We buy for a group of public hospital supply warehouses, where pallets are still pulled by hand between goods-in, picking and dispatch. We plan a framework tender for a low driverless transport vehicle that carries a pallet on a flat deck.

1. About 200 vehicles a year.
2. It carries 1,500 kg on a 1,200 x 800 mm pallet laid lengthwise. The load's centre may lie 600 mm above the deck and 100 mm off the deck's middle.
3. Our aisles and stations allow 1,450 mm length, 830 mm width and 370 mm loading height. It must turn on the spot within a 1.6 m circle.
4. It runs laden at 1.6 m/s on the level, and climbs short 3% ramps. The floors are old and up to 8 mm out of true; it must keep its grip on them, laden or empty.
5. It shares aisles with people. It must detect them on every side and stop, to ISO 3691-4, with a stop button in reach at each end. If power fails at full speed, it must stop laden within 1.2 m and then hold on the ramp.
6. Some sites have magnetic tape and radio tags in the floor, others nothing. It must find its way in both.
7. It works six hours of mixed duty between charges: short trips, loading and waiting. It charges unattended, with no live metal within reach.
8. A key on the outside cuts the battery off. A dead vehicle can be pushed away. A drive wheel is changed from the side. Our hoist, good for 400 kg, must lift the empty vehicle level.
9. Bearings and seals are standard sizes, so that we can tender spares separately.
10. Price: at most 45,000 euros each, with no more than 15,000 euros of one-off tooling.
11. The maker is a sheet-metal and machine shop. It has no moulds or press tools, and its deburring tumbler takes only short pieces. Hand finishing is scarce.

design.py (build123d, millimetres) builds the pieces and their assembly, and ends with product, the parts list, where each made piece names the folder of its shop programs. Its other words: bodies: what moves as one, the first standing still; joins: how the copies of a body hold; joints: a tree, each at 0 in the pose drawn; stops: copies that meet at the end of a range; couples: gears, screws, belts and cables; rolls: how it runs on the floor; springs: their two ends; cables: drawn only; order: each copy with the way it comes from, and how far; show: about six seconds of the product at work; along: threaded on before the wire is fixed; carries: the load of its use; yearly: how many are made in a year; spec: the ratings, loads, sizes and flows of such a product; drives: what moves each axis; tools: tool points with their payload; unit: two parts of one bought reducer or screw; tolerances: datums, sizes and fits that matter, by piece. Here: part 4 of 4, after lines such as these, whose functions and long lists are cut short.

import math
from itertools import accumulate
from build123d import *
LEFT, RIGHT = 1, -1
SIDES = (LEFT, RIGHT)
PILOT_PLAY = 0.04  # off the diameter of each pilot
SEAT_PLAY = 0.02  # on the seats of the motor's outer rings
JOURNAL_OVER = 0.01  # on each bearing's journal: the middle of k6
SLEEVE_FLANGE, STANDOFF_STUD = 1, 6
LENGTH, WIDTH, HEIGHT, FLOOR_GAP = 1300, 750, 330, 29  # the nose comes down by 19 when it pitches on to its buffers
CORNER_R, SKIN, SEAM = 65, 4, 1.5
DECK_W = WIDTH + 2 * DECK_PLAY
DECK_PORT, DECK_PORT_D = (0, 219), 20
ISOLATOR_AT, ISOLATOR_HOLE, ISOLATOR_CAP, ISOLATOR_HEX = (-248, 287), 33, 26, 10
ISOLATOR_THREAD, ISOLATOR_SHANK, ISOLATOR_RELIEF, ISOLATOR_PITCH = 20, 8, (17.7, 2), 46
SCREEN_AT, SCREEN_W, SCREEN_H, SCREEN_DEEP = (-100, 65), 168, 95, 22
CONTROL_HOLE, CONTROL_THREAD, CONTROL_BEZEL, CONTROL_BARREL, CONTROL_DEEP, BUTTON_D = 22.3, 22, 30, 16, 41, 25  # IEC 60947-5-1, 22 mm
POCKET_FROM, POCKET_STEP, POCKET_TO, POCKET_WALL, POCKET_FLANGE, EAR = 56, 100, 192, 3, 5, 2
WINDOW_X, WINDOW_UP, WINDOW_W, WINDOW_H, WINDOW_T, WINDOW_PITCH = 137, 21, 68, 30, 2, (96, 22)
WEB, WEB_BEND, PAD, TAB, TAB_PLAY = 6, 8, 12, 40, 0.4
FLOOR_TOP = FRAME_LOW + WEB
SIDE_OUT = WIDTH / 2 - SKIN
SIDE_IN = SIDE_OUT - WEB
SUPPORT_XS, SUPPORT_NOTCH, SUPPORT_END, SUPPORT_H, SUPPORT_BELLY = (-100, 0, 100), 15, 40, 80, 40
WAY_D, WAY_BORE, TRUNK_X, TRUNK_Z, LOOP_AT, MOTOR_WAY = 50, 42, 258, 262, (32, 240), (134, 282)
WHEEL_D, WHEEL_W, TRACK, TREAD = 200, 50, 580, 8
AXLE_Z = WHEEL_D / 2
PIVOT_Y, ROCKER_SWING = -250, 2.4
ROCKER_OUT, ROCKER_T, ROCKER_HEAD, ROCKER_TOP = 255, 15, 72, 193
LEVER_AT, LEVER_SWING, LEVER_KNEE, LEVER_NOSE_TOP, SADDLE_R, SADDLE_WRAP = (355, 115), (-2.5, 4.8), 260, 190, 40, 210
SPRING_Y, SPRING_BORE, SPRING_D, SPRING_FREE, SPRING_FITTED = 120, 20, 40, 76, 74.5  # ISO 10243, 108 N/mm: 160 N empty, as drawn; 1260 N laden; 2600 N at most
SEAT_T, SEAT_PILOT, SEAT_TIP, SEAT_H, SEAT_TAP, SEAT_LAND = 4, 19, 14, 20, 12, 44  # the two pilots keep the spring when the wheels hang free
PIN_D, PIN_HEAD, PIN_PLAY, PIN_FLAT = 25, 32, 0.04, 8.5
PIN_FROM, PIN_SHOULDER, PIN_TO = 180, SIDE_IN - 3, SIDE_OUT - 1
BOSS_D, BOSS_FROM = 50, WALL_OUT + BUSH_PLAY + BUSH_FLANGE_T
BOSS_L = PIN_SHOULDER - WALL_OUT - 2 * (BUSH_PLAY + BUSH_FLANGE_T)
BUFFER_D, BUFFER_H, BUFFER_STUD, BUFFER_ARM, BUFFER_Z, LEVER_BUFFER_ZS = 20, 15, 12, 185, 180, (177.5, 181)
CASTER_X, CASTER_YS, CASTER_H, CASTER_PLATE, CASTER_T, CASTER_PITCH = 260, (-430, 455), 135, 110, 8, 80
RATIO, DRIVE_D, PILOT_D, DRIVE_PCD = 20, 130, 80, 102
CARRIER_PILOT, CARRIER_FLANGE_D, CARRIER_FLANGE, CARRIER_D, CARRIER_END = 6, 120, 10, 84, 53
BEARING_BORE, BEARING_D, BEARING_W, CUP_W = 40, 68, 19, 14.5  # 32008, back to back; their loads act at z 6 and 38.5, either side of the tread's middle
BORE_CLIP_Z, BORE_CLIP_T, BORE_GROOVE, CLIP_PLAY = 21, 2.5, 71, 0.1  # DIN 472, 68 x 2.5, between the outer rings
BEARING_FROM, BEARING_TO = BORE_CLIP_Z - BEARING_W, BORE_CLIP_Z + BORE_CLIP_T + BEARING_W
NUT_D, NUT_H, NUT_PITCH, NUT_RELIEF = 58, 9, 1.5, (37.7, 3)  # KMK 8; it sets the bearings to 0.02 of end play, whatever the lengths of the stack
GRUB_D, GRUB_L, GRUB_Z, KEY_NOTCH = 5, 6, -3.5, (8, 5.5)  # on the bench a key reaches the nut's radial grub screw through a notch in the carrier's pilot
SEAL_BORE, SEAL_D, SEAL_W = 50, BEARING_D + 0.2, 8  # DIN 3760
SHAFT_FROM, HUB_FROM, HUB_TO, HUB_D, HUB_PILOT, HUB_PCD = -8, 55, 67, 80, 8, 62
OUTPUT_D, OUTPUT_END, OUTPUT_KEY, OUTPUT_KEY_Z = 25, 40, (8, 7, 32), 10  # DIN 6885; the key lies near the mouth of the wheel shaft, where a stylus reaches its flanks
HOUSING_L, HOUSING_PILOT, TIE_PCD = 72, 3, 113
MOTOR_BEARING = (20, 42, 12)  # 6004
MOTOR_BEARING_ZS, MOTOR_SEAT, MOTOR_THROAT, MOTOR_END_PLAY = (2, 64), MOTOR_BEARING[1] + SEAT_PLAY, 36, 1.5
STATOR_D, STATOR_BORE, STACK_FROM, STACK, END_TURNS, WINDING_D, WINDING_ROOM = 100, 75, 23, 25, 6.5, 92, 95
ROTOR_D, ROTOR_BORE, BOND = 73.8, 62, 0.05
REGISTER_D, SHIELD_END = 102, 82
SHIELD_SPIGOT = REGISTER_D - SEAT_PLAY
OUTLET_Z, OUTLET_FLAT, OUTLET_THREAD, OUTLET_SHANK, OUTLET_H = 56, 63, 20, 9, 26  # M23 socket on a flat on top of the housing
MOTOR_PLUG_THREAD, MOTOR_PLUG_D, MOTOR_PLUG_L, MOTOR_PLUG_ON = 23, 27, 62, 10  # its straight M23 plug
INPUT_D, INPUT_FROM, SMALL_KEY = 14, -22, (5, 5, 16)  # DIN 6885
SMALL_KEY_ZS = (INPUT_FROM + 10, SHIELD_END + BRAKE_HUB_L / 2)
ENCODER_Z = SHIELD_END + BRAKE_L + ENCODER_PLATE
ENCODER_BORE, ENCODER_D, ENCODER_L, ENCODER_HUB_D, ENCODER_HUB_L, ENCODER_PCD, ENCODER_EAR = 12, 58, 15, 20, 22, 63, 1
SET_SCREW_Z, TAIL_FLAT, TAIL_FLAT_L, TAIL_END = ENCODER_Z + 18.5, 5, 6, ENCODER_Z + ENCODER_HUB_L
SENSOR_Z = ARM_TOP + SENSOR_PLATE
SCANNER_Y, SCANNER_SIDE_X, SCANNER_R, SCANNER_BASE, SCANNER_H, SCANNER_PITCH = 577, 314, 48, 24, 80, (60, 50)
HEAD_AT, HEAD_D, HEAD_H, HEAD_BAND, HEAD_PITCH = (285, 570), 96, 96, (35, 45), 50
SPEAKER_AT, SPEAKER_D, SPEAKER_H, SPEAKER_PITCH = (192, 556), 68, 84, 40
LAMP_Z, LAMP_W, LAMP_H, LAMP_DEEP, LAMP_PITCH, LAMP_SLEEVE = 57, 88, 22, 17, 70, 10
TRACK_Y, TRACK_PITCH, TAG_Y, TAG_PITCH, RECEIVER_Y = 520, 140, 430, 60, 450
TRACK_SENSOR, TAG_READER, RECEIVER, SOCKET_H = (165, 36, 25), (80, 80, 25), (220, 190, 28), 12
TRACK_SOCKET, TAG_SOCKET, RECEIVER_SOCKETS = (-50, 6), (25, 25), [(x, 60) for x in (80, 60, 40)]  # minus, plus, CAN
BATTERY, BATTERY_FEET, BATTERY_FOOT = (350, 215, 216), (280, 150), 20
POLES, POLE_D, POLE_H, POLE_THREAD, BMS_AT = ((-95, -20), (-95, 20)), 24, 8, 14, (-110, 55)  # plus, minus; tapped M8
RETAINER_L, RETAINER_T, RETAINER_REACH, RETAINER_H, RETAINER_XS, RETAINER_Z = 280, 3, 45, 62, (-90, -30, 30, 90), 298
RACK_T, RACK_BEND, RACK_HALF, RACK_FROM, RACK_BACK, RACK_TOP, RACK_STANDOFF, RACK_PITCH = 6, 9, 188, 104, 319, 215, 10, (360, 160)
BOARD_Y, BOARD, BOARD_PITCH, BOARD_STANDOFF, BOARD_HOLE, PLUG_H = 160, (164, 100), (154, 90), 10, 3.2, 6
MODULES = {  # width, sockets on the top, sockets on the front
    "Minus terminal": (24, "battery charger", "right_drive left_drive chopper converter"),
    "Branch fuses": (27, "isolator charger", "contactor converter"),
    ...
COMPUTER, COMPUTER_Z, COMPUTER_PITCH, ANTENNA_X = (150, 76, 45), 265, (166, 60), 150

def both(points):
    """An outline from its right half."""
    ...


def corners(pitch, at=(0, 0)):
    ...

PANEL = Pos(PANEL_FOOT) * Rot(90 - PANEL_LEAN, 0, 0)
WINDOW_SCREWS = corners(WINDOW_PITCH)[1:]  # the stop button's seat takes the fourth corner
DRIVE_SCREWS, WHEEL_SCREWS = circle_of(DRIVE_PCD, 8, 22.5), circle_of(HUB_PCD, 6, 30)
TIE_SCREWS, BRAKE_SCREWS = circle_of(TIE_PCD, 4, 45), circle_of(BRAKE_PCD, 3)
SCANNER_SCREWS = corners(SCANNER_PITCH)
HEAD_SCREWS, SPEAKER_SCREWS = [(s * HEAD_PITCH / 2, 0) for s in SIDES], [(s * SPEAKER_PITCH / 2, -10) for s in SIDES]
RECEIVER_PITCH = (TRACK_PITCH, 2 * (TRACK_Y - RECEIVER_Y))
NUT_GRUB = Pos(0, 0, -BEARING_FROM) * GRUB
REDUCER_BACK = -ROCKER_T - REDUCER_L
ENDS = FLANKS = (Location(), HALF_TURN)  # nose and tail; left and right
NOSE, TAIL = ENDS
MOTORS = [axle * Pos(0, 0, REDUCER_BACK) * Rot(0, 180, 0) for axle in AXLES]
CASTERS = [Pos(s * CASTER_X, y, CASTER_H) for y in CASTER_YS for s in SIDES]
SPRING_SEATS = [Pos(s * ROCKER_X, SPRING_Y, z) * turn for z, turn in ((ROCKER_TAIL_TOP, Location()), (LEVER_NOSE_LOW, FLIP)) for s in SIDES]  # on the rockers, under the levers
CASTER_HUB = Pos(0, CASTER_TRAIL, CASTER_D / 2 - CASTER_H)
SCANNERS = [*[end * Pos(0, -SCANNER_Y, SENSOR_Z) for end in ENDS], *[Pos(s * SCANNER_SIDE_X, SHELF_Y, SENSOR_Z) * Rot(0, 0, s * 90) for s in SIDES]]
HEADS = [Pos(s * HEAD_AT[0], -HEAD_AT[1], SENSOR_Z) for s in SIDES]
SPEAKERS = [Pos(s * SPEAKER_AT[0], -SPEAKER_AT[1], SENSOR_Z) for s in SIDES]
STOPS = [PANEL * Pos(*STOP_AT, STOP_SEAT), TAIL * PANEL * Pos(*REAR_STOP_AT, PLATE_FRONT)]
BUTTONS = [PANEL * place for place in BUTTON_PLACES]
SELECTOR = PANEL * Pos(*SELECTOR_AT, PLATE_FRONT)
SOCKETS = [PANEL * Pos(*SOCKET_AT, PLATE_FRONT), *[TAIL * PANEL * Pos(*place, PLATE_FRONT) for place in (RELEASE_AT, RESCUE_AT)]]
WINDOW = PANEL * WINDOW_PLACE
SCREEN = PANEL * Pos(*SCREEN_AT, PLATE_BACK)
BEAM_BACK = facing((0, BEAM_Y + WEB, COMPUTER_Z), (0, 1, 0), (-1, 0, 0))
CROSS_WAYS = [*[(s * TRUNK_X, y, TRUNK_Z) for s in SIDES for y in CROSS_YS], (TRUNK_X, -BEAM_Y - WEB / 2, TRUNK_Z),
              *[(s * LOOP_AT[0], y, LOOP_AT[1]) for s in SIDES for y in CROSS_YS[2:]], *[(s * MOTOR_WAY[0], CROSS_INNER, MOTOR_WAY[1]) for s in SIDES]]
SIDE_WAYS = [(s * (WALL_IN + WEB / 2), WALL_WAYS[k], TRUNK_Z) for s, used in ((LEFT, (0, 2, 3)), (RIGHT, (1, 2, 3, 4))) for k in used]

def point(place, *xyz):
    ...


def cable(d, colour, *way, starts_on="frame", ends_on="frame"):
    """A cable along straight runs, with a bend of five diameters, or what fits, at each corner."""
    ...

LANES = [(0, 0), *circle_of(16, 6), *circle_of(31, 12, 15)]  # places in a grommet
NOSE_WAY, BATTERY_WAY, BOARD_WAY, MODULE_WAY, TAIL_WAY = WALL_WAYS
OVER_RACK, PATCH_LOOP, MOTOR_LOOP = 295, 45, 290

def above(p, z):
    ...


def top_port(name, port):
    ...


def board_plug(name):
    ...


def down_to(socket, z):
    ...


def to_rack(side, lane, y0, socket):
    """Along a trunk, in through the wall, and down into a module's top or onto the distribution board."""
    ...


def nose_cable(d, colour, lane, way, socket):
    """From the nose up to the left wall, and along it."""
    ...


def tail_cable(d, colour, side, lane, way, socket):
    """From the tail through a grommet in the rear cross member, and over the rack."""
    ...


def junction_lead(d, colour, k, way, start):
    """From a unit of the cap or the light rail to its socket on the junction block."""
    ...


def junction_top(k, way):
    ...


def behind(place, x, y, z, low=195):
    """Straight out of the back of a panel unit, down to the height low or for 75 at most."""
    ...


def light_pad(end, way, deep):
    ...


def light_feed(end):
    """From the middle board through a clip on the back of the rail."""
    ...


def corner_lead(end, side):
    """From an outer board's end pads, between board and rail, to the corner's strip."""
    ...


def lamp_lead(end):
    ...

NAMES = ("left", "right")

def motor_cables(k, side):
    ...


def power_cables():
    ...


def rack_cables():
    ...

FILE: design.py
def nose_cables():
    heads = [point(place, 0, 0, HEAD_H + 12) for place in HEADS]
    speakers = [point(place, 0, 0, SPEAKER_H + 10) for place in SPEAKERS]
    track = Vector(TRACK_SOCKET[0], TRACK_SOCKET[1] - TRACK_Y, FLOOR_TOP + TRACK_SENSOR[2] + SOCKET_H)
    tag = Vector(TAG_SOCKET[0], TAG_SOCKET[1] - TAG_Y, FLOOR_TOP + TAG_READER[2] + SOCKET_H)
    start, halt = ([point(place, 0, y, 8 - CONTROL_DEEP) for y in (10, 50)] + [(110 + 20 * k, -490, 200)] for k, place in enumerate(BUTTONS))
    ways = [  # of the junction block, from right to left
        (4, "grey", light_feed(NOSE), board_plug("nose_lights")),
        (4, "grey", lamp_lead(NOSE), board_plug("nose_lamp")),
        (6, "green", behind(SCREEN, 0, -20, -SCREEN_DEEP - 12), top_port("Ethernet switch", "screen")),
        (5, "green", behind(SOCKETS[0], 0, 0, -CONTROL_BARREL - 14), top_port("Ethernet switch", "service")),
        (4, "yellow", behind(SELECTOR, 0, 0, -CONTROL_DEEP), top_port("Safety controller", "selector")),
        (5, "yellow", behind(STOPS[0], 0, 0, -CONTROL_DEEP), top_port("Safety controller", "nose_stop")),
        (4, "grey", [point(WINDOW, 0, 0, -POCKET_WALL - WINDOW_T - z) for z in (18, 45)] + [(95, -490, 200)], top_port("IO module", "display")),
        (4, "yellow", start, top_port("Safety controller", "start")),
        (4, "grey", halt, top_port("IO module", "halt"))]

    def through_beam(lane, name, port):
        return to_rack(LEFT, LANES[lane], -495, top_port(name, port))

    return [
        *[junction_lead(d, colour, 0, way, lead) for way, (d, colour, lead, _) in enumerate(ways)],
        *[nose_cable(d, colour, way + 1, [junction_top(0, way)], socket) for way, (d, colour, _, socket) in enumerate(ways)],
        nose_cable(5, "yellow", 12, [junction_top(0, 5)], board_plug("nose_stop")),
        nose_cable(6, "yellow", 0, [point(SCANNERS[0], 0, SCANNER_R + 12, 11), (10, NOSE_WAY - 20, SENSOR_Z + 11)], top_port("Safety controller", "nose_scanner")),
        nose_cable(5, "black", 10, [track, above(track, 115), (-35, NOSE_WAY - 20, 115)], top_port("IO module", "track")),
        nose_cable(5, "black", 11, [tag, above(tag, 100), (35, NOSE_WAY - 20, 150)], top_port("IO module", "tag")),
        cable(6, "green", heads[0], above(heads[0], 255), (TRUNK_X, -540, 255), *through_beam(13, "Ethernet switch", "left_head")),
        cable(6, "green", heads[1], above(heads[1], 255), (-230, -500, 270), (200, -500, 270), *through_beam(15, "Ethernet switch", "right_head")),
        cable(4, "black", speakers[0], above(speakers[0], 240), *through_beam(17, "IO module", "left_speaker")),
        cable(4, "black", speakers[1], above(speakers[1], 240), (-150, -490, 285), (200, -490, 285), *through_beam(18, "IO module", "right_speaker")),
    ]


def tail_cables():
    network, supply = (point(BEAM_BACK, x, -COMPUTER[1] / 2, 22) for x in (-40, -10))
    antennas = [point(BEAM_BACK, -s * ANTENNA_X, 0, -WEB - 6) for s in SIDES]
    release = [*behind(SOCKETS[1], 0, 0, -CONTROL_BARREL - 14), (-20, 480, 170)]
    ways = [  # of the junction block, from left to right
        (4, "grey", light_feed(TAIL), [(LEFT, 7, board_plug("tail_lights"))]),
        (4, "grey", lamp_lead(TAIL), [(LEFT, 17, board_plug("tail_lamp"))]),
        (5, "red", behind(SOCKETS[2], 0, 0, -CONTROL_BARREL - 14), [(LEFT, 15, board_plug("rescue"))]),
        (5, "yellow", [*behind(STOPS[1], 0, 0, -CONTROL_DEEP, 243), (10, 515, 190)], [(RIGHT, 4, top_port("Safety controller", "tail_stop")), (LEFT, 2, board_plug("tail_stop"))]),
        (5, "yellow", release, [(LEFT, 13, board_plug("release")), (LEFT, 4, top_port("Safety controller", "release"))])]
    tops = [junction_top(1, way) for way in range(len(ways))]
    return [
        *[junction_lead(d, colour, 1, way, lead) for way, (d, colour, lead, _) in enumerate(ways)],
        *[tail_cable(d, colour, side, lane, [top, above(top, 175), (top.X, 385, 190)], socket) for top, (d, colour, _, homes) in zip(tops, ways) for side, lane, socket in homes],
        tail_cable(6, "yellow", RIGHT, 1, [point(SCANNERS[1], 0, SCANNER_R + 12, 11), (-15, 410, SENSOR_Z + 11)], top_port("Safety controller", "tail_scanner")),
        tail_cable(6, "green", LEFT, 1, [network, above(network, 190), (40, 420, 190)], top_port("Ethernet switch", "computer")),
        tail_cable(4, "grey", RIGHT, 9, [supply, above(supply, 200), (10, 420, 200)], board_plug("computer")),
        *[tail_cable(3, "black", LEFT, 10 - s, [p, p - Vector(0, 35, 0), (32 + 30 * s, 410, 255)], top_port("Wireless module", f"{name}_antenna")) for s, name, p in zip(SIDES, NAMES, antennas)],
    ]


def harness():
    flanks = [cable(6, "yellow", *[point(place, 0, SCANNER_R + out, 11) for out in (12, 44)], (s * 222, BOARD_WAY - 12, 180), (s * 222, BOARD_WAY - 12, TRUNK_Z - 8),
                    (s * 120, BOARD_WAY - 12, TRUNK_Z - 8), *down_to(top_port("Safety controller", f"{name}_scanner"), OVER_RACK - 10)) for s, name, place in zip(SIDES, NAMES, SCANNERS[2:])]
    links = [cable(3, "grey", light_pad(end, way, 0), light_pad(end, way, 26), light_pad(end, way + 1, 26), light_pad(end, way + 1, 0)) for end in ENDS for way in (1, 3)]
    return [*power_cables(), *rack_cables(), *nose_cables(), *flanks, *tail_cables(), *links, *[corner_lead(end, s) for end in ENDS for s in SIDES],
            *motor_cables(0, LEFT), *motor_cables(1, RIGHT)]


# ================================================================ product
def n(name, first, last=None):
    """The copies of a piece from one number to another."""
    return [f"{name}-{k}" for k in range(first, (last or first) + 1)]


def of(k, **counts):
    """The copies that belong to side or end k (0 or 1), so many of each piece."""
    return [copy for name, count in counts.items() for copy in n(name.replace("_", " "), k * count + 1, (k + 1) * count)]


def made(name, material, finish, **more):
    return {name: {"folder": name.lower().replace(" ", "_"), "material": material, "finish": finish, **more}}


def unit(bought, finish, grams, material="ABS", threads=(), **more):
    return {"bought": bought, "finish": finish, "grams": grams, "material": material, **({"threads": list(threads)} if threads else {}), **more}


def thread(d, points, z0, z1, male=False):
    pitch = {3: 0.5, 4: 0.7, 5: 0.8, 6: 1, 8: 1.25, 10: 1.5, 20: 1.5, 22: 1.5, 23: 1, 40: 1.5}[d]
    return [{"male": male, "d": d, "pitch": pitch, "from": [x, y, z0], "to": [x, y, z1]} for x, y in points]


def standoff(d, high):
    threads = thread(d, [(0, 0)], 0, -STANDOFF_STUD, male=True) + thread(d, [(0, 0)], high, 1)
    return unit(f"hexagon standoff M{d} x {high}, male and female", "nickel", round(0.018 * d * d * high, 1), "brass C360", threads)


def put(copies, way=None, travel=None, **more):
    step = {"put": [copies] if isinstance(copies, str) else copies, **more}
    return {**step, "from": [round(v, 6) for v in way], "travel": travel} if way is not None else step


def group(name, *steps_):
    return {"group": name, "steps": list(steps_)}


def seats(face, *rounds):
    """Tolerances of a turned piece: the face that it seats on, and its fits as (diameter, z, band); the first fit is the register."""
    features = [{"at": [0, d / 2, z], "size": band, "ra": 0.8} for d, z, band in rounds]
    return {"general": "ISO 2768-mK", "datums": [face, features[0]["at"]], "features": features}


def out_of(place):
    return point(place, 0, 0, 1) - point(place, 0, 0, 0)


STEEL, SHEET_ALU, BAR_ALU, C45 = "mild steel S235", "aluminium 5052-H32", "aluminium 6061-T6", "steel C45"
FRAME_PAINT, DECK_PAINT, ORANGE, BLACK = "#1c1d1f paint", "#4a4b4e paint", "#e8481c paint", "#232427 plastic"
MOTOR = "frameless brushless servo motor 100 x 25, 48 V 1 kW, 3.2 N m at 3000 rpm, peak 9.6 N m, Hall sensors"
REDUCER = "planetary reducer 130, two stages, ratio 20, 180 N m"
BRAKE = "spring-applied brake 6 N m, 24 V 25 W, bore 14, 103 x 43, with dust band"
ENCODER = "hollow-shaft safety encoder 58, sine and cosine, 1024 periods, PL d, bore 12, own bearings, 5 V"
CASTER = "twin-wheel swivel castor, plate 106 x 106, 2 x 100 x 40 cast polyurethane, 900 kg"  # 280 kg on the level; 650 kg at most, on a twisted floor with the load 100 off centre
WHEEL = "drive wheel 200 x 50, cast polyurethane 93 Shore A bonded to iron, flange hub with bore 40 and 6 holes on 62, 850 kg"
WHEEL_BEARING = "taper roller bearing 32008, 40 x 68 x 19"
STOP = "emergency stop button 22 mm, 38 mm head, twist release, 3 NC contacts"
LOCK_NUT = "slotted lock nut KMK 8 with locking insert and grub screw, M40 x 1.5, 58 x 9"
TOUCHSCREEN = "touchscreen 7 inch, 24 V 6 W, M12 hybrid socket"
HEAD = "lidar sensor head 96 x 96, 24 V 6 W, M12 hybrid socket"
BARREL = thread(22, [(0, 0)], -0.5, -CONTROL_BARREL, male=True)
BUFFER = unit("rubber buffer 20 x 15, one stud M6", "black rubber", 12, "rubber NR", thread(6, [(0, 0)], 0, -BUFFER_STUD, male=True))
# Screws into metal come with a locking patch (DIN 267-28); those at plastics and on the battery's poles stay plain. Bought units with plastic cases have brass threads.
SCREWS = {"ISO10642 M5x10": ("Deck screw", "Side screw", "Wing screw"), "ISO10642 M5x12": ("Isolator screw",),
          "ISO7380 M3x5": ("Board screw", "Reader screw", "Corner light screw"), "ISO7380 M3x8": ("Light board screw",), "ISO7380 M3x10": ("Rear plate screw", "Lamp screw"),
          "ISO7380 M3x12": ("Panel screw", "Window screw"), "ISO7380 M4x8": ("Motor cover screw with thread lock",),
          "ISO7380 M4x12": ("Scanner screw", "Head screw", "Floor unit screw", "Computer screw", "Servo screw", "Clip screw"),
          "ISO7380 M5x8": ("Light rail screw with thread lock", "DIN rail screw with thread lock"),
          "ISO7380 M5x10": ("Retainer screw with thread lock", "Sensor plate screw", "Strap screw"),
          "ISO7380 M5x12": ("Tray screw with thread lock", "Floor tray screw", "Chopper screw with thread lock", "Junction screw"),
          "ISO7380 M6x12": ("Keeper screw",), "ISO7380 M6x30": ("Seat screw",), "ISO7380 M8x16": ("Pole screw",), "ISO7380 M10x16": ("Cap screw",),
          "ISO4762 M5x60": ("Brake screw",), "ISO4762 M5x100": ("Tie screw",), "ISO4762 M8x25": ("Wheel screw",),
          "ISO4762 M8x40": ("Drive screw",), "ISO4762 M10x35": ("Caster screw",), "ISO4026 M3x5": ("Encoder set screw",)}
DARK_SCREWS = ("Deck screw", "Cap screw", "Window screw", "Wheel screw", "Drive screw", "Caster screw")

PIECES = {
    **{name: entry for piece in ("Floor plate", "Long wall", "Cross member", "End beam", "Left side frame",
                                 "Deck support", "End support", "Panel stay", "Scanner shelf", "Stop lug", "Stop bar", "Cap bracket", "Lifting gusset", "Nose arm", "Caster pad", "Battery retainer")
       for name, entry in made(piece, STEEL, FRAME_PAINT).items()},
    **made("Right side frame", STEEL, FRAME_PAINT, threads=[{"male": False, "d": ISOLATOR_THREAD, "pitch": 1.5, "from": [-SIDE_OUT, *ISOLATOR_AT], "to": [-SIDE_IN, *ISOLATOR_AT]}]),
    **made("Deck", STEEL, DECK_PAINT), **made("Side panel", SHEET_ALU, DECK_PAINT), **made("End shell", SHEET_ALU, ORANGE),
    **made("End cap", "ABS", BLACK), **made("Panel surround", "ABS", BLACK), **made("Button pocket", "PA12", BLACK),
    **made("Control plate", "steel DC01", "#2b2d31 paint"), **made("Rear plate", "steel DC01", "#2b2d31 paint"),
    **made("Corner diffuser", "acrylic", "white plastic"), **made("Middle diffuser", "acrylic", "white plastic"),
    **made("Red window", "acrylic", "#8e1424 plastic"), **made("Isolator cap", BAR_ALU, DECK_PAINT, threads=thread(ISOLATOR_THREAD, [(0, 0)], -ISOLATOR_RELIEF[1], -ISOLATOR_SHANK, male=True)),
    **made("Sensor plate", SHEET_ALU, FRAME_PAINT), **made("Light rail", SHEET_ALU, FRAME_PAINT), **made("Floor tray", "ABS", BLACK),
    **made("Electronics tray", SHEET_ALU, "aluminium"), **made("Light board", "FR4", "white plastic"), **made("Distribution board", "FR4", "green plastic"),
    **made("Rocker plate", "structural steel S355", FRAME_PAINT), **made("Pivot boss", "structural steel S355", FRAME_PAINT),
    **made("Pivot pin", C45, "steel"), **made("Keeper plate", STEEL, "zinc steel"),
    **made("Bearing carrier", C45, "blackened steel"), **made("Wheel ring", STEEL, FRAME_PAINT),
    **made("Wheel shaft", C45, "blackened steel", threads=thread(BEARING_BORE, [(0, 0)], SHAFT_FROM, BEARING_FROM, male=True)),
    **made("Motor housing", BAR_ALU, "aluminium"), **made("End shield", C45, "blackened steel"), **made("Motor shaft", C45, "steel"),
    **made("Encoder plate", SHEET_ALU, "aluminium"), **made("Motor cover", BAR_ALU, "aluminium"),
    **made("Lever plate", "structural steel S355", FRAME_PAINT), **made("Spring seat", C45, "zinc steel"), **made("Corner light carrier", SHEET_ALU, "aluminium"),
    **{name: {"bought": size, "finish": "blackened steel" if name in DARK_SCREWS else "zinc steel"} for size, names in SCREWS.items() for name in names},
    "Insert": {"bought": "INSERT M3x4"}, "Signal gland": {"bought": "GLAND M12"},
    "Motor bearing outer ring": {"bought": "BEARING 6004"}, "Motor bearing inner ring": {"bought": "BEARING 6004"},
    "Wheel bearing outer ring": unit(WHEEL_BEARING, "steel", 89, "bearing steel 100Cr6"),  # packed with grease
    "Wheel bearing inner ring": unit(WHEEL_BEARING, "steel", 181, "bearing steel 100Cr6"),
    "Bearing lock nut": unit(LOCK_NUT, "steel", 80, C45, [*thread(BEARING_BORE, [(0, 0)], 0, -NUT_H),
                             {"male": False, "d": GRUB_D, "pitch": 0.8, "from": list(point(NUT_GRUB, 0, 0, 0)), "to": list(point(NUT_GRUB, 0, 0, -GRUB_L))}]),
    "Lock nut grub screw": unit(LOCK_NUT, "blackened steel", 0.8, C45, thread(GRUB_D, [(0, 0)], 0, -GRUB_L, male=True)),
    "Balance spring": unit(f"die spring ISO 10243, blue, {SPRING_D} x {SPRING_BORE}, free length {SPRING_FREE}, 108 N/mm", "#23509c paint", 270, "spring steel"),
    "Wheel core": unit(WHEEL, "#3a3b3e paint", 3900, "ductile iron"), "Wheel tread": unit(WHEEL, "#33302c plastic", 280, "TPU"),
    "Motor socket": unit("M23 hybrid panel socket, keyed, 4 x 30 A and 5 signal contacts, M20 x 1.5", "nickel", 70, "brass C360",
                         thread(OUTLET_THREAD, [(0, 0)], 0, -OUTLET_SHANK, male=True) + thread(MOTOR_PLUG_THREAD, [(0, 0)], OUTLET_H, OUTLET_H - MOTOR_PLUG_ON - 2, male=True)),
    "Motor plug": unit("M23 hybrid cable plug, straight, keyed, 4 x 30 A and 5 signal contacts, clamp for a 14 mm cable", "nickel", 120, "zinc", thread(MOTOR_PLUG_THREAD, [(0, 0)], 0, MOTOR_PLUG_ON)),
    "Bore circlip": unit("bore circlip DIN 472 68 x 2.5", "blackened steel", 19, "spring steel", flexible=True),
    "Wave spring": unit("bearing preload wave washer 42, free height 3", "blackened steel", 1.3, "spring steel", flexible=True),
    "Shaft seal": unit("rotary shaft seal 50 x 68 x 8, type A, NBR", "black rubber", 22, "rubber NBR"),
    "Output key": unit("parallel key DIN 6885 A 8 x 7 x 32", "steel", 13, C45), "Motor key": unit("parallel key DIN 6885 A 5 x 5 x 16", "steel", 3, C45),
    "Pivot bush": unit("flanged sintered bush 25 x 32 x 25, flange 39 x 3.5", "bronze", 62, "sintered bronze"),
    "Rocker buffer": BUFFER, "Lever buffer": BUFFER, "Shell buffer": BUFFER, "Panel buffer": BUFFER,
    **{name: {"bought": f"ISO10511 M{d}", "finish": "zinc steel"} for name, d in (("Clip nut", 4), ("Buffer nut", 6), ("Caster nut", 10))},
    "Motor stator": unit(MOTOR, "steel", 520, "electrical steel M270-35A"), "Motor windings": unit(MOTOR, "copper", 300, "copper"),
    "Motor rotor": unit(MOTOR, "nickel", 240, STEEL),
    "Reducer housing": unit(REDUCER, "blackened steel", 3300, STEEL, thread(8, DRIVE_SCREWS, -ROCKER_T, -ROCKER_T - 18) + thread(5, TIE_SCREWS, REDUCER_BACK, REDUCER_BACK + 22)),
    "Reducer output": unit(REDUCER, "steel", 1800, "alloy steel 42CrMo4"), "Reducer input": unit(REDUCER, "steel", 140, "case-hardening steel 16MnCr5"),
    "Brake body": unit(BRAKE, "zinc steel", 1010, STEEL), "Brake armature": unit(BRAKE, "blackened steel", 350, STEEL), "Brake disc": unit(BRAKE, "black plastic", 145, STEEL),
    "Brake dust band": unit(BRAKE, "black rubber", 8, "rubber NBR"),
    "Encoder ring": unit(ENCODER, "blackened steel", 35, STEEL, [{"male": False, "d": 3, "pitch": 0.5, "from": [ENCODER_HUB_D / 2, 0, SET_SCREW_Z - ENCODER_Z], "to": [ENCODER_BORE / 2, 0, SET_SCREW_Z - ENCODER_Z]}]),
    "Encoder reader": unit(ENCODER, "zinc", 130, "zinc"),
    "Caster plate": unit(CASTER, "blackened steel", 920, STEEL),
    "Caster fork": unit(CASTER, "blackened steel", 1660, STEEL), "Caster wheel": unit(CASTER, "#33302c plastic", 1100, "TPU"),  # tread on a steel core
    "Emergency stop": unit(STOP, "black plastic", 32, "PA6", BARREL), "Emergency stop head": unit(STOP, "#d8232a plastic", 14, "PA6"),
    "Start button": unit("push button 22 mm, flat, green", "black plastic", 26, "PA6", BARREL), "Start button cap": unit("push button 22 mm, flat, green", "#129a5b plastic", 3, "PC"),
    "Halt button": unit("push button 22 mm, flat, red", "black plastic", 26, "PA6", BARREL), "Halt button cap": unit("push button 22 mm, flat, red", "#d8232a plastic", 3, "PC"),
    "Selector": unit("selector switch 22 mm, 2 positions", "black plastic", 26, "PA6", BARREL), "Selector handle": unit("selector switch 22 mm, 2 positions", "#55575c plastic", 7, "PA6"),
    "Service socket": unit("RJ45 panel socket 22 mm with screw cap", "black plastic", 25, "PA6", BARREL),
    "Brake release": unit("push button 22 mm under a screw cap, 2 NO and 1 NC, 24 V 3 A", "black plastic", 25, "PA6", BARREL),
    "Rescue socket": unit("keyed two-pole panel socket 22 mm with screw cap, 24 V 5 A", "black plastic", 25, "PA6", BARREL),
    "Ring nut": unit("ring nut M22 x 1.5", "grey plastic", 3, "PA6", thread(22, [(0, 0)], 0, -6)),
    "Touchscreen": unit(TOUCHSCREEN, "black plastic", 420), "Touchscreen glass": unit(TOUCHSCREEN, "#8d9096 plastic", 80, "glass"),
    "Number display": unit("LED number display, 3 digits, 24 V 1 W", "black plastic", 45, "PC", thread(3, WINDOW_SCREWS, 0, -9)),
    "Safety scanner": unit("safety laser scanner 275 degrees, PL d, 24 V 4 W", "#17181a plastic", 670, "PC", thread(4, SCANNER_SCREWS, 0, 10)),
    "Sensor head": unit(HEAD, "steel", 600, BAR_ALU, thread(4, HEAD_SCREWS, 0, 10)), "Sensor head window": unit(HEAD, "#101012 plastic", 15, "PC"),
    "Speaker": unit("signal speaker with amplifier 68 x 84, 24 V 3 W", "#6c6d70 plastic", 220, "ABS", thread(4, SPEAKER_SCREWS, 0, 10)),
    "Lamp": unit("warning lamp, 6 LEDs, clear lens, 24 V 4 W", "#d5d8dc plastic", 45, "PC", thread(3, both([(LAMP_PITCH / 2, 0)]), 0, 9)),
    "Corner light strip": unit("self-adhesive COB LED strip, white, 10 x 75, 24 V 0.36 W", "#f4ecc8 plastic", 1.5, "silicone"),
    "Track sensor": unit("magnetic track sensor 165 mm, 24 V 1 W", "black plastic", 250, "ABS", thread(4, both([(TRACK_PITCH / 2, 0)]), 0, 10)),
    "Tag reader": unit("RFID tag reader 80 x 80, 24 V 2 W", "yellow plastic", 240, "PBT-GF30", thread(4, both([(TAG_PITCH / 2, 0)]), 0, 10)),
    "Charging receiver": unit("inductive charging receiver with rectifier and CAN bus, 58 V 20 A", "black plastic", 3200, "PA6-GF30", thread(4, corners(RECEIVER_PITCH), 0, 10)),
    "Battery": unit("lithium iron phosphate battery 51.2 V 40 Ah with BMS protection, thermistors, charge gauge and CAN bus", "#2a3f66 plastic", 22000, "ABS",
                    thread(8, POLES, BATTERY[2] + POLE_H, BATTERY[2] + POLE_H - POLE_THREAD)),
    "Main fuse": unit("battery pole fuse 63 A 80 V in an insulated holder, eye M8", "#d8232a plastic", 75, "copper"),

    "Minus lug": unit("insulated cable lug 16 mm2, eye M8", "black plastic", 20, "copper"),
    "Plus pole cover": unit("insulating boot for a 24 mm battery post, red", "#d8232a rubber", 7, "rubber EPDM"),
    "Minus pole cover": unit("insulating boot for a 24 mm battery post, black", "black rubber", 7, "rubber EPDM"),
    "Pole spring washer": unit("conical spring washer DIN 6796 M8, free height 2.6", "zinc steel", 3.1, "spring steel"),
    "Brake chopper": unit("brake chopper with resistor 0.8 ohm and thermal cut-out, on at 59 V, 4 kW for 2 s", "aluminium", 650, BAR_ALU),
    "Junction block": unit("feed-through block with 9 keyed M12 sockets", "grey plastic", 330, "PA6-GF30"),
    "Isolator": unit("two-pole battery isolator switch, key operated, 60 V 125 A", "black plastic", 220, "PA6-GF30", thread(5, both([(ISOLATOR_PITCH / 2, 0)]), 0, -9)),
    "Servo drive": unit("servo drive 48 V, 25 A, 70 A peak, 24 V logic supply, safe torque off", "aluminium", 650, BAR_ALU),
    "Thermal pad": unit("thermal pad 154 x 80 x 0.25, glass-reinforced", "grey rubber", 6, "silicone"),
    "DIN rail": unit("top-hat rail EN 60715, 35 x 7.5 x 370", "zinc steel", 130, "galvanised steel DX51D"),
    "Rail stop": unit("snap-on end bracket 9.5 for a 35 mm rail", "grey plastic", 12, "PA6"),
    "Minus terminal": unit("rail distribution terminal 125 A", "blue plastic", 120, "PA6"),
    "Branch fuses": unit("rail plus distributor 125 A with fuses 30 A and 10 A, 80 V", "grey plastic", 190, "PA6"),
    "Contactor": unit("DC contactor 60 V 150 A with precharge, coil 24 V with diode", "grey plastic", 520, "PA6"),
    "Converter": unit("isolated DC converter 48 V to 24 V 10 A", "aluminium", 700, BAR_ALU),
    "Safety controller": unit("safety controller PL e with speed monitor for two encoders and monitored two-pole brake output, 24 V 8 W", "yellow plastic", 450, "PC"),
    "IO module": unit("input and output module with CAN and Ethernet, 24 V 3 W", "grey plastic", 150, "PC"),
    "Ethernet switch": unit("Ethernet switch with powered ports, 24 V 5 W", "grey plastic", 350, "PC"),
    "Wireless module": unit("WLAN client, 24 V 4 W", "grey plastic", 250, "PC"),
    "Vehicle computer": unit("fanless vehicle computer, 24 V 20 W", "aluminium", 800, BAR_ALU),
    "Antenna": unit("WLAN stub antenna, M10 stud", "black plastic", 30, "ABS", thread(10, [(0, 0)], 0, -WEB - 6, male=True)),
    "Antistatic strap": unit("antistatic strap, conductive rubber 25 x 2", "black rubber", 6, "rubber CR"),
    "Grommet": unit("rubber grommet 50 x 42 x 6", "black rubber", 10, "rubber CR"),
    "Deck plug": unit("flush screw plug M20 x 1.5, hexagon socket", "blackened steel", 13, STEEL, thread(DECK_PORT_D, [(0, 0)], 0, -SKIN - 2, male=True)),
    "Light grommet": unit("rubber grommet 8 x 5 x 3", "black rubber", 0.4, "rubber CR"), "Light spacer": unit("round spacer 3.2 x 6 x 3", "aluminium", 0.2, BAR_ALU),
    "Panel spacer": unit("round spacer 3.2 x 6 x 3", "aluminium", 0.2, BAR_ALU),
    "Cap sleeve": unit("flanged steel sleeve M10 x 3", "blackened steel", 2.3, STEEL), "Tray sleeve": unit("flanged steel sleeve M5 x 6", "zinc steel", 1.8, STEEL),
    "Strap sleeve": unit("flanged steel sleeve M5 x 2", "zinc steel", 1.2, STEEL), "Cable clip": unit("nylon cable clip for a 4 mm lead and an M4 screw", "black plastic", 0.55, "PA6"),
    "Board standoff": standoff(3, BOARD_STANDOFF), "Tray standoff": standoff(5, RACK_STANDOFF),
}

CORNERS = ("front left", "front right", "rear left", "rear right")
SIDE_FRAMES = ("Left side frame-1", "Right side frame-1")
BODIES, JOINTS, JOINS = {"frame": []}, [], []
for k, s in enumerate(SIDES):
    side = NAMES[k]
    BODIES[f"{side} rocker"] = of(k, Rocker_plate=1, Pivot_boss=1, Caster_pad=1, Pivot_bush=2, Rocker_buffer=2, Caster_plate=1, Caster_screw=4, Caster_nut=4, Bearing_carrier=1,
                                  Drive_screw=8, Wheel_bearing_outer_ring=2, Bore_circlip=1, Shaft_seal=1, Reducer_housing=1, Motor_housing=1, Motor_stator=1,
                                  Motor_windings=1, Motor_bearing_outer_ring=2, Wave_spring=1, End_shield=1, Tie_screw=4, Brake_body=1, Brake_armature=1, Encoder_plate=1,
                                  Brake_screw=3, Encoder_reader=1, Reader_screw=2, Motor_cover=1, Motor_cover_screw_with_thread_lock=3, Brake_dust_band=1, Motor_socket=1, Motor_plug=1,
                                  Signal_gland=1, Spring_seat=1, Seat_screw=1, Balance_spring=1)
    BODIES[f"{side} lever"] = of(k, Lever_plate=1, Lever_buffer=2) + of(k + 2, Pivot_boss=1, Caster_pad=1, Pivot_bush=2, Caster_plate=1, Caster_screw=4, Caster_nut=4, Spring_seat=1, Seat_screw=1)
    BODIES[f"{side} wheel"] = of(k, Wheel_shaft=1, Wheel_bearing_inner_ring=2, Bearing_lock_nut=1, Lock_nut_grub_screw=1, Wheel_core=1, Wheel_tread=1, Wheel_ring=1,
                                 Wheel_screw=6, Reducer_output=1, Output_key=1)
    BODIES[f"{side} rotor"] = of(k, Motor_shaft=1, Motor_rotor=1, Motor_key=2, Motor_bearing_inner_ring=2, Reducer_input=1, Brake_disc=1, Encoder_ring=1, Encoder_set_screw=1)
    JOINTS += [{"name": f"{side} rocker", "type": "hinge", "on": "frame", "moves": f"{side} rocker", "at": [s * (BOSS_FROM + BOSS_L / 2), PIVOT_Y, AXLE_Z],
                "axis": [1, 0, 0], "range": [-ROCKER_SWING, ROCKER_SWING], "holds_by": "load"},  # it follows the floor: 10 mm up or down at the drive wheel to the buffers, 12 mm to the steel
               {"name": f"{side} lever", "type": "hinge", "on": "frame", "moves": f"{side} lever", "at": [s * (BOSS_FROM + BOSS_L / 2), *LEVER_AT],
                "axis": [1, 0, 0], "range": list(LEVER_SWING), "holds_by": "load"},  # the caster drops 6 mm and rises 11; laden it stands at 2 degrees
               {"name": f"{side} wheel", "type": "hinge", "on": f"{side} rocker", "moves": f"{side} wheel", "at": [s * TRACK / 2, 0, AXLE_Z], "axis": [1, 0, 0]},
               {"name": f"{side} rotor", "type": "hinge", "on": f"{side} rocker", "moves": f"{side} rotor", "at": list(point(MOTORS[k], 0, 0, STACK_FROM)), "axis": [1, 0, 0]}]
    wall, frame, one = f"Long wall-{k + 1}", SIDE_FRAMES[k], lambda name: f"{name}-{k + 1}"
    JOINS += [[wall, other, "weld"] for other in (*n("Floor plate", 1, 2), *n("Cross member", 1, 4), *n("End beam", 1, 2), *of(k, Scanner_shelf=1, Stop_lug=2, Stop_bar=1))]  # MAG fillets
    JOINS += [[lug, beam, "weld"] for lug, beam in zip(of(k, Stop_lug=2), n("End beam", 1, 2))] + [[one("Stop bar"), member, "weld"] for member in n("Cross member", 2, 3)]
    JOINS += [[frame, other, "weld"] for other in (*n("Cross member", 1, 4), *n("End beam", 1, 2), *of(k, Scanner_shelf=1))]
    JOINS += [[one("Floor plate"), other, "weld"] for other in of(k, Cross_member=2)]
    JOINS += [[one("End beam"), other, "weld"] for other in of(k, Cap_bracket=2, Lifting_gusset=2, End_support=3, Panel_stay=1)]
    JOINS += [[bracket, gusset, "weld"] for bracket, gusset in zip(of(k, Cap_bracket=2), of(k, Lifting_gusset=2))]
    JOINS += [[f"Cross member-{1 + 3 * k}", other, "weld"] for other in of(k, Nose_arm=2, End_support=3)]
    for plate, j in ((one("Rocker plate"), k), (one("Lever plate"), k + 2)):
        JOINS += [[plate, other, "weld"] for other in of(j, Pivot_boss=1, Caster_pad=1)]
        JOINS += [[f"Pivot boss-{j + 1}", other, "press"] for other in of(j, Pivot_bush=2)]
    JOINS += [[one("Bearing carrier"), other, "press"] for other in of(k, Shaft_seal=1)]
    JOINS += [[one("Wheel shaft"), other, "press"] for other in of(k, Wheel_bearing_inner_ring=2)]
    JOINS += [[one("Motor shaft"), other, "press"] for other in of(k, Motor_bearing_inner_ring=2)]
    JOINS += [[one("Motor housing"), f"Motor bearing outer ring-{2 * k + 1}", "glue"]]  # retaining compound; the other ring floats on its wave spring
    JOINS += [[one("Motor housing"), one("Motor stator"), "glue"], [one("Motor shaft"), one("Motor rotor"), "glue"]]
    JOINS += [[one("End shell"), other, "glue"] for other in of(k, Corner_diffuser=2, Middle_diffuser=1)]  # elastic polyurethane
    JOINS += [[carrier, strip, "glue"] for carrier, strip in zip(of(k, Corner_light_carrier=2), of(k, Corner_light_strip=2))]  # the strip's own backing
    JOINS += [[one("Panel surround"), other, "press"] for other in of(k, Insert=8)]  # knurled and melted in with a hot tip
for k, corner in enumerate(CORNERS):
    BODIES[f"{corner} fork"], BODIES[f"{corner} caster"] = of(k, Caster_fork=1), of(k, Caster_wheel=2)
    JOINTS += [{"name": f"{corner} swivel", "type": "hinge", "on": f"{NAMES[k % 2]} {'rocker' if k < 2 else 'lever'}", "moves": f"{corner} fork",
                "at": list(point(CASTERS[k], 0, 0, -CASTER_T)), "axis": [0, 0, 1]},
               {"name": f"{corner} caster", "type": "hinge", "on": f"{corner} fork", "moves": f"{corner} caster",
                "at": list(point(CASTERS[k] * CASTER_HUB, 0, 0, 0)), "axis": [1, 0, 0]}]
JOINS += [[support, member, "weld"] for support in n("Deck support", 1, len(SUPPORT_XS)) for member in n("Cross member", 2, 3)]
JOINS += [[f"{pole} pole cover-1", "Battery-1", "press"] for pole in ("Plus", "Minus")]
ON_RAIL, RAIL_STOPS = [f"{name}-1" for name in MODULES], n("Rail stop", 1, 2)
JOINS += [[copy, "DIN rail-1", "snap"] for copy in ON_RAIL + RAIL_STOPS]

ABOVE, BELOW = Vector(0, 0, 1), Vector(0, 0, -1)


def frame_steps():
    steps_ = [put(n("Floor plate", 1, 2))]
    steps_ += [put(of(k, Long_wall=1), (s, 0, 0), 30) for k, s in enumerate(SIDES)]
    steps_ += [put(n("Cross member", 1, 4), ABOVE, 320), put(n("Deck support", 1, len(SUPPORT_XS)), ABOVE, 90), put(n("End beam", 1, 2), ABOVE, 140),
               put(n("End support", 1, 2 * len(SUPPORT_XS)), ABOVE, 60), put(n("Panel stay", 1, 2), BELOW, 240)]
    for k, s in enumerate(SIDES):
        steps_ += [put(of(k, Stop_lug=2, Stop_bar=1, Scanner_shelf=1), (s, 0, 0), 200), put(SIDE_FRAMES[k], (s, 0, 0), 80),
                   put(of(k, Cap_bracket=2, Nose_arm=2), (0, -s, 0), 200), put(of(k, Lifting_gusset=2), (0, -s, 0), 200)]
    return steps_


def caster_steps(k):
    """The screws stay in their pad as studs, so that a caster is changed from below by its four nuts."""
    nuts = of(k, Caster_nut=4)
    return [put(of(k, Caster_screw=4), ABOVE, 45), put(of(k, Caster_plate=1, Caster_fork=1, Caster_wheel=2), BELOW, 140),
            *[put(pair, path=[[0, 0, -15.3], [way * 30, 0, 0]]) for pair, way in ((nuts[:2], -1), (nuts[2:], 1))]]


def pivot_steps(j, s):
    return [put(of(j, Pivot_pin=1), (s, 0, 0), 210), put(of(j, Keeper_plate=1), ABOVE, 230), put(of(j, Keeper_screw=2), (-s, 0, 0), 40)]


def lever_steps(k, s):
    """The lever goes in from the open tail, over the scanner's shelf."""
    side, j, out = NAMES[k], k + 2, Vector(s, 0, 0)
    return [
        group(f"{side} lever", put(of(k, Lever_plate=1)), put(of(j, Pivot_boss=1), out, 70), put(of(j, Caster_pad=1), BELOW, 120),
              put(f"Pivot bush-{2 * j + 1}", -out, 30), put(f"Pivot bush-{2 * j + 2}", out, 30), put(of(k, Lever_buffer=2), ABOVE, 20),
              put(of(j, Spring_seat=1), BELOW, 30), put(of(j, Seat_screw=1), BELOW, 40), *caster_steps(j)),
        put(f"@{side} lever", (0, 1, 0), 530), *pivot_steps(j, s),
    ]


def rocker_steps(k, s):
    side, out, inward = NAMES[k], Vector(s, 0, 0), Vector(-s, 0, 0)
    first, second = ([f"Motor bearing {ring} ring-{2 * k + j}" for ring in ("outer", "inner")] for j in (1, 2))
    inner, outer = ([f"Wheel bearing {ring} ring-{2 * k + j}" for ring in ("outer", "inner")] for j in (1, 2))
    return [
        group(f"{side} rotor", put(of(k, Motor_shaft=1)), put(of(k, Motor_rotor=1), inward, 130), put(of(k, Motor_key=2), (0, -s, 0), 40),
              put(first, out, 50), put(second, inward, 100)),
        group(f"{side} drive", put(of(k, Motor_housing=1)), put(of(k, Motor_stator=1, Motor_windings=1), inward, 60), put(f"@{side} rotor", inward, 100),
              put(of(k, Wave_spring=1), inward, 100), put(of(k, End_shield=1), inward, 100), put(of(k, Reducer_housing=1, Reducer_output=1, Reducer_input=1), out, 40), put(of(k, Tie_screw=4), inward, 160),
              put(of(k, Brake_body=1, Brake_armature=1, Brake_disc=1, Brake_dust_band=1), inward, 80), put(of(k, Encoder_plate=1), inward, 40), put(of(k, Brake_screw=3), inward, 80),
              put(of(k, Encoder_ring=1, Encoder_reader=1), inward, 30), put(of(k, Encoder_set_screw=1), (0, -s, 0), 70), put(of(k, Reader_screw=2), inward, 30),
              put(of(k, Motor_cover=1), inward, 30), put(of(k, Motor_cover_screw_with_thread_lock=3), inward, 40),
              put(of(k, Motor_socket=1, Signal_gland=1), ABOVE, 40), put(of(k, Output_key=1), (0, s, 0), 70)),
        # The shaft is pressed into the outboard cone, which a sleeve backs from the open inboard end; the inboard cone follows with the shaft's flange on the anvil.
        group(f"{side} hub", put(of(k, Bearing_carrier=1)), put(of(k, Bore_circlip=1), out, 40), put(outer, out, 40),
              put(of(k, Shaft_seal=1), out, 20), put(of(k, Wheel_shaft=1), out, 70), put(inner, inward, 40), put(of(k, Bearing_lock_nut=1, Lock_nut_grub_screw=1), inward, 20)),
        group(f"{side} rocker", put(of(k, Rocker_plate=1)), put(of(k, Pivot_boss=1), out, 70), put(of(k, Caster_pad=1), BELOW, 120),
              put(f"Pivot bush-{2 * k + 1}", inward, 30), put(f"Pivot bush-{2 * k + 2}", out, 30), put(of(k, Rocker_buffer=2), ABOVE, 20),
              *caster_steps(k), put(f"@{side} drive", inward, 120), put(f"@{side} hub", out, 120), put(of(k, Drive_screw=8), out, 120), put(of(k, Wheel_core=1, Wheel_tread=1), out, 110),
              put(of(k, Wheel_ring=1), out, 40), put(of(k, Wheel_screw=6), out, 50),
              put(of(k, Spring_seat=1), ABOVE, 150), put(of(k, Seat_screw=1), ABOVE, 150), put(of(k, Balance_spring=1), ABOVE, 150)),
        put(f"@{side} rocker", BELOW, 210), *pivot_steps(k, s), put(of(k, Motor_plug=1), ABOVE, 160),
        put(f"Safety scanner-{k + 3}", path=[[0, 0, 20], [s * 130, 0, 0]]), put(of(k + 2, Scanner_screw=4), BELOW, 100),
    ]


def end_steps(k):
    end, out = ("nose", "tail")[k], Vector(0, 2 * k - 1, 0)
    heads = [put(n("Sensor head", j) + n("Sensor head window", j), ABOVE, 100) for j in (1, 2)] + [put(n("Speaker", 1, 2), ABOVE, 120), put(n("Head screw", 1, 8), BELOW, 30)]
    return [
        put(of(k, Junction_block=1), out, 300), put(of(k, Junction_screw=2), out, 300),
        group(f"{end} tray", put(of(k, Floor_tray=1)), put((["Track sensor-1", "Tag reader-1"], ["Charging receiver-1"])[k], ABOVE, 30), put(of(k, Floor_unit_screw=4), BELOW, 30)),
        put(f"@{end} tray", BELOW, 90), put(of(k, Tray_sleeve=4), BELOW, 40), put(of(k, Floor_tray_screw=4), BELOW, 40),
        group(f"{end} sensors", put(of(k, Sensor_plate=1)), put(of(k, Safety_scanner=1), ABOVE, 30), put(of(k, Scanner_screw=4), BELOW, 30), *(heads if k == 0 else [])),
        put(f"@{end} sensors", out, 150), put(of(k, Sensor_plate_screw=4), ABOVE, 240),
        group(f"{end} lights", put(of(k, Light_rail=1)), put(of(k, Light_grommet=5, Light_spacer=6, Shell_buffer=2, Lamp=1), out, 30), put(of(k, Lamp_screw=2), -out, 90),
              put(of(k, Buffer_nut=2, Cable_clip=1), -out, 90), put(of(k, Clip_screw=1), -out, 90), put(of(k, Clip_nut=1), out, 30),
              put(of(k, Light_board=3), out, 30), put(of(k, Light_board_screw=6), out, 30),
              put(of(k, Corner_light_carrier=2), -out, 90), put(of(k, Corner_light_screw=4), -out, 90), put(of(k, Corner_light_strip=2), out, 80)),
        put(f"@{end} lights", out, 100), put(of(k, Light_rail_screw_with_thread_lock=4), BELOW, 40),
    ]


def control_steps(unit_, place, nut):
    way = out_of(place)
    return [put(unit_, way, 80), put(f"Ring nut-{nut}", -way, 60)]


def cap_steps(k):
    end, out, face = ("nose", "tail")[k], Vector(0, 2 * k - 1, 0), out_of(ENDS[k] * PANEL)
    front = [group("pocket", put("Button pocket-1"), put("Red window-1", -out_of(WINDOW), 40), put("Number display-1", -out_of(WINDOW), 40),
                   put(n("Window screw", 1, 3), out_of(WINDOW), 60), *control_steps(["Emergency stop-1", "Emergency stop head-1"], STOPS[0], 1),
                   *control_steps(["Start button-1", "Start button cap-1"], BUTTONS[0], 2), *control_steps(["Halt button-1", "Halt button cap-1"], BUTTONS[1], 3))]
    inside = ([put("Control plate-1", -face, 150), *control_steps(["Selector-1", "Selector handle-1"], SELECTOR, 4), *control_steps("Service socket-1", SOCKETS[0], 6),
               put(["Touchscreen-1", "Touchscreen glass-1"], -face, 150), put("@pocket", -face, 150), put(n("Panel screw", 1, 8), -face, 150)],
              [put("Rear plate-1", -face, 150), put(n("Rear plate screw", 1, 8), -face, 150),
               *control_steps(["Emergency stop-2", "Emergency stop head-2"], STOPS[1], 5), *control_steps("Brake release-1", SOCKETS[1], 7),
               *control_steps("Rescue socket-1", SOCKETS[2], 8)])[k]
    return [
        *(front if k == 0 else []),
        group(f"{end} surround", put(of(k, Panel_surround=1)), put(of(k, Insert=8), -face, 20)),
        group(f"{end} cap", put(of(k, End_cap=1)), put(f"@{end} surround", face, 80), put(of(k, Panel_spacer=8), -face, 150), *inside),
        put(of(k, Panel_buffer=1), face, 30), put(f"@{end} cap", ABOVE, 170), put(of(k, Cap_sleeve=2), ABOVE, 30), put(of(k, Cap_screw=2), ABOVE, 30),
        group(f"{end} shell", put(of(k, End_shell=1)), put(of(k, Corner_diffuser=2, Middle_diffuser=1), -out, 240)),
        put(f"@{end} shell", out, 240),
    ]


def rack_steps():
    forward = Vector(0, -1, 0)
    return [
        put(n("Tray standoff", 1, 4), ABOVE, 310),
        group("electronics", put("Electronics tray-1"), put("DIN rail-1", forward, 230), put(n("DIN rail screw with thread lock", 1, 2), forward, 230),
              put("Brake chopper-1", forward, 230), put(n("Chopper screw with thread lock", 1, 2), forward, 230),
              put(n("Thermal pad", 1, 2) + n("Board standoff", 1, 4), ABOVE, 190), put(n("Servo drive", 1, 2) + ["Distribution board-1"], ABOVE, 190),
              put(n("Servo screw", 1, 4) + n("Board screw", 1, 4), ABOVE, 190), put(ON_RAIL, forward, 230)),
        put("@electronics", ABOVE, 300), put(n("Tray screw with thread lock", 1, 4), ABOVE, 300), put(RAIL_STOPS, path=[[0, -40, 0], [0, 0, 180]]),
        put(["Vehicle computer-1", *n("Antenna", 1, 2)], -forward, 170), put(n("Computer screw", 1, 4), -forward, 170),
    ]


# Frame, rockers and levers are reamed, tapped and coated as soon as they are welded, and the harness is laid before the caps go on; these are no steps here
ORDER = [
    *frame_steps(), *[step for k, s in enumerate(SIDES) for step in (*lever_steps(k, s), *rocker_steps(k, s))],
    put(n("Grommet", 1, len(CROSS_WAYS)), (0, 1, 0), 20), put(n("Grommet", len(CROSS_WAYS) + 1, len(CROSS_WAYS) + len(SIDE_WAYS)), (1, 0, 0), 20),
    put("Antistatic strap-1", (0, 1, 0), 300), put("Strap sleeve-1", (0, 1, 0), 300), put("Strap screw-1", (0, 1, 0), 300),
    put("Isolator-1", path=[[56, 0, 0], [0, 0, 80]]), put(n("Isolator screw", 1, 2), (RIGHT, 0, 0), 30),
    *end_steps(0), *end_steps(1), *rack_steps(),
    put("Battery-1", ABOVE, 310), put("Battery retainer-1", ABOVE, 90), put(n("Retainer screw with thread lock", 1, len(RETAINER_XS)), (0, -1, 0), 30),
    *[put(copy, ABOVE, 90) for k, (lug, pole) in enumerate((("Main fuse", "Plus"), ("Minus lug", "Minus")))  # the minus pole keeps its transport cap until the plus pole is covered
      for copy in (f"{lug}-1", *of(k, Pole_spring_washer=1, Pole_screw=1), f"{pole} pole cover-1")],
    *cap_steps(0), *cap_steps(1),
    *[step for k, s in enumerate(SIDES) for step in (put(of(k, Side_panel=1), (s, 0, 0), 20), put(of(k, Side_screw=6, Wing_screw=4), (s, 0, 0), 30))],
    put("Deck-1", ABOVE, 90), put(n("Deck screw", 1, 12) + ["Deck plug-1"], ABOVE, 30), put("Isolator cap-1", (RIGHT, 0, 0), 20),
]

MOTOR_TORQUE, MOTOR_RPM, EFFICIENCY, PAYLOAD = 3.2, 3060, 0.9, 1500  # on 51.2 V the motors run a little over their rated speed, for 1.6 m/s

product = {
    "name": "Warehouse transport robot",
    "yearly": 200,
    "pieces": PIECES,
    "bodies": BODIES,
    "joins": JOINS,
    "joints": JOINTS,
    "stops": [{"joint": f"{side} {arm}", "at": angle, "between": [f"{arm.title()} buffer-{2 * k + j}", stop]} for k, side in enumerate(NAMES)
              for arm, j, angle, stop in (("rocker", 1, -ROCKER_SWING, f"Stop lug-{2 * k + 1}"), ("rocker", 2, ROCKER_SWING, f"Stop bar-{k + 1}"),
                                          ("lever", 1, LEVER_SWING[0], f"Stop bar-{k + 1}"), ("lever", 2, LEVER_SWING[1], f"Stop lug-{2 * k + 2}"))],
    "springs": [{"copy": f"Balance spring-{k + 1}", "from": [f"{side} rocker", list(point(SPRING_SEATS[k], 0, 0, SEAT_T))],
                 "to": [f"{side} lever", list(point(SPRING_SEATS[k + 2], 0, 0, SEAT_T))]} for k, side in enumerate(NAMES)],
    "couples": [{"follows": f"{side} rotor", "drive": f"{side} wheel", "ratio": RATIO, "between": of(k, Reducer_input=1, Reducer_output=1), "unit": True}
                for k, side in enumerate(NAMES)],
    "drives": [{"joint": f"{side} wheel", "by": of(k, Motor_stator=1, Motor_rotor=1), "rated": int(MOTOR_TORQUE * RATIO * EFFICIENCY), "peak": 150,
                "speed": MOTOR_RPM / RATIO * 6, "brake": True} for k, side in enumerate(NAMES)],
    "rolls": {"along": [0, -1, 0], "wheels": [*[[f"{side} wheel", f"Wheel tread-{k + 1}"] for k, side in enumerate(NAMES)],
                                               *[[f"{corner} caster", *of(k, Caster_wheel=2)] for k, corner in enumerate(CORNERS)]]},
    "tools": [{"on": "Deck-1", "at": [0, 0, HEIGHT], "payload_kg": PAYLOAD}],
    "carries": [{"on": ["Deck-1"], "newtons": round(PAYLOAD * 9.81)}],
    # 51.2 V, 63 A: battery > main fuse on its plus pole > isolator > branch fuses > contactor > both servo drives (25 A each, 70 A for seconds), on 16 mm2 to
    # the rail and 10 mm2 after it. Neither pole touches the frame. The brake chopper lies across the drives, and takes what a full or cut-off battery can't.
    # 58 V, 20 A, 6 mm2: charging receiver > the isolator's second pole > 30 A branch fuse > its first pole > battery. With the key off, both sources are cut
    # from the rail, on the charging pad too. Both battery poles wear boots. Battery and receiver report to the IO module on violet CAN leads.
    # 24 V, 10 A, ahead of the contactor: 10 A branch fuse > converter > distribution board, which fuses each outlet, the logic of both drives among them.
    # Motor: three 4 mm2 leads and the Hall lead to its socket, then the M23 plug and the orange 14 mm hybrid cable to the drive.
    # Encoder (5 V): green cable to the safety controller, which watches speed and direction, switches the scanners' fields and loops the signal on to the drive.
    # Brakes (24 V, 1 A each): grey cables to the board, and over its relay's resting contacts to the safety controller, which switches plus and minus and reads
    # both back under test pulses. Neither lead meets the 24 V bus or its ground, and their plugs fit no outlet. The release button reports to the controller
    # on an NO and an NC contact; with both stop buttons clear, the controller holds the torque off and opens the brakes. On a dead vehicle: outside 24 V at
    # the rescue socket > fuse > the button's second NO contact > the third NC contact of each stop button > the relay, which turns both leads over to that supply.
    # Stop buttons, start button, selector and the four scanners: yellow cables to the safety controller. A scanner's field has the drives ramp to a stop, before
    # torque off and brakes follow; only a stop button or a fault drops the contactor. Logic and encoders stay on, so the odometry is kept.
    # Halt button, number display, speakers, track sensor and tag reader: IO module. Light boards, with a corner strip on each outer one, and lamps: MOSFETs on the distribution board.
    # Screen, sensor heads, service socket, drives and computer: green cables to the Ethernet switch. Antennas: coaxial leads to the wireless module.
    "cables": harness(),
    "tolerances": {
        "Bearing carrier": seats([0, CARRIER_D / 2, 0], (BEARING_D, BORE_CLIP_Z - CUP_W / 2, "H7"), (BEARING_D, BORE_CLIP_Z + CUP_W / 2, "H7"), (PILOT_D - PILOT_PLAY, -CARRIER_PILOT / 2, "h8")),
        "Wheel shaft": seats([0, SEAL_BORE / 2 - 3, BEARING_TO], (BEARING_BORE + JOURNAL_OVER, BORE_CLIP_Z, "js6"), (OUTPUT_D, OUTPUT_KEY_Z, "H7"),
                             (SEAL_BORE, HUB_FROM - SEAL_W / 2, "h8"), (BEARING_BORE - PILOT_PLAY, HUB_TO + HUB_PILOT / 2, "h8")),
        "Motor housing": seats([0, STATOR_D / 2, 0], (MOTOR_SEAT, MOTOR_BEARING_ZS[0] + 6, "H7"), (STATOR_D + BOND, STACK_FROM + STACK / 2, "H8"),
                               (REGISTER_D, HOUSING_L - 3, "H7"), (PILOT_D - PILOT_PLAY, -HOUSING_PILOT / 2, "h7")),
        "End shield": seats([0, TIE_PCD / 2, HOUSING_L], (SHIELD_SPIGOT, HOUSING_L - 4, "h7"), (MOTOR_SEAT, MOTOR_BEARING_ZS[1] + 6, "H7")),
        "Motor shaft": seats([0, 11.5, MOTOR_BEARING_ZS[1]], *[(MOTOR_BEARING[0] + JOURNAL_OVER, z + 6, "js5") for z in MOTOR_BEARING_ZS],
                             *[(INPUT_D, z, "js6") for z in SMALL_KEY_ZS], (ROTOR_BORE - BOND, STACK_FROM + STACK / 2, "h7"), (ENCODER_BORE - SEAT_PLAY, ENCODER_Z + 8, "js6")),
        "Pivot pin": seats([0, (PIN_D + PIN_HEAD) / 4, PIN_SHOULDER - PIN_FROM], (PIN_D - PIN_PLAY, BOSS_L / 2, "h7"), (PIN_HEAD - PIN_PLAY, PIN_SHOULDER - PIN_FROM + 2.5, "h7")),
    },
    "order": ORDER,
    "show": [{"light": True, "seconds": 0.5}, {"move": {"roll": 900}, "seconds": 2.5},
             {"move": {f"{corner} swivel": 180 for corner in CORNERS}, "seconds": 1}, {"move": {"roll": 0}, "seconds": 2.5}],
    "spec": {"size": [LENGTH, DECK_W, HEIGHT], "grams": 250000, "volts": 51.2, "watts": 300, "run_hours": 6},
}
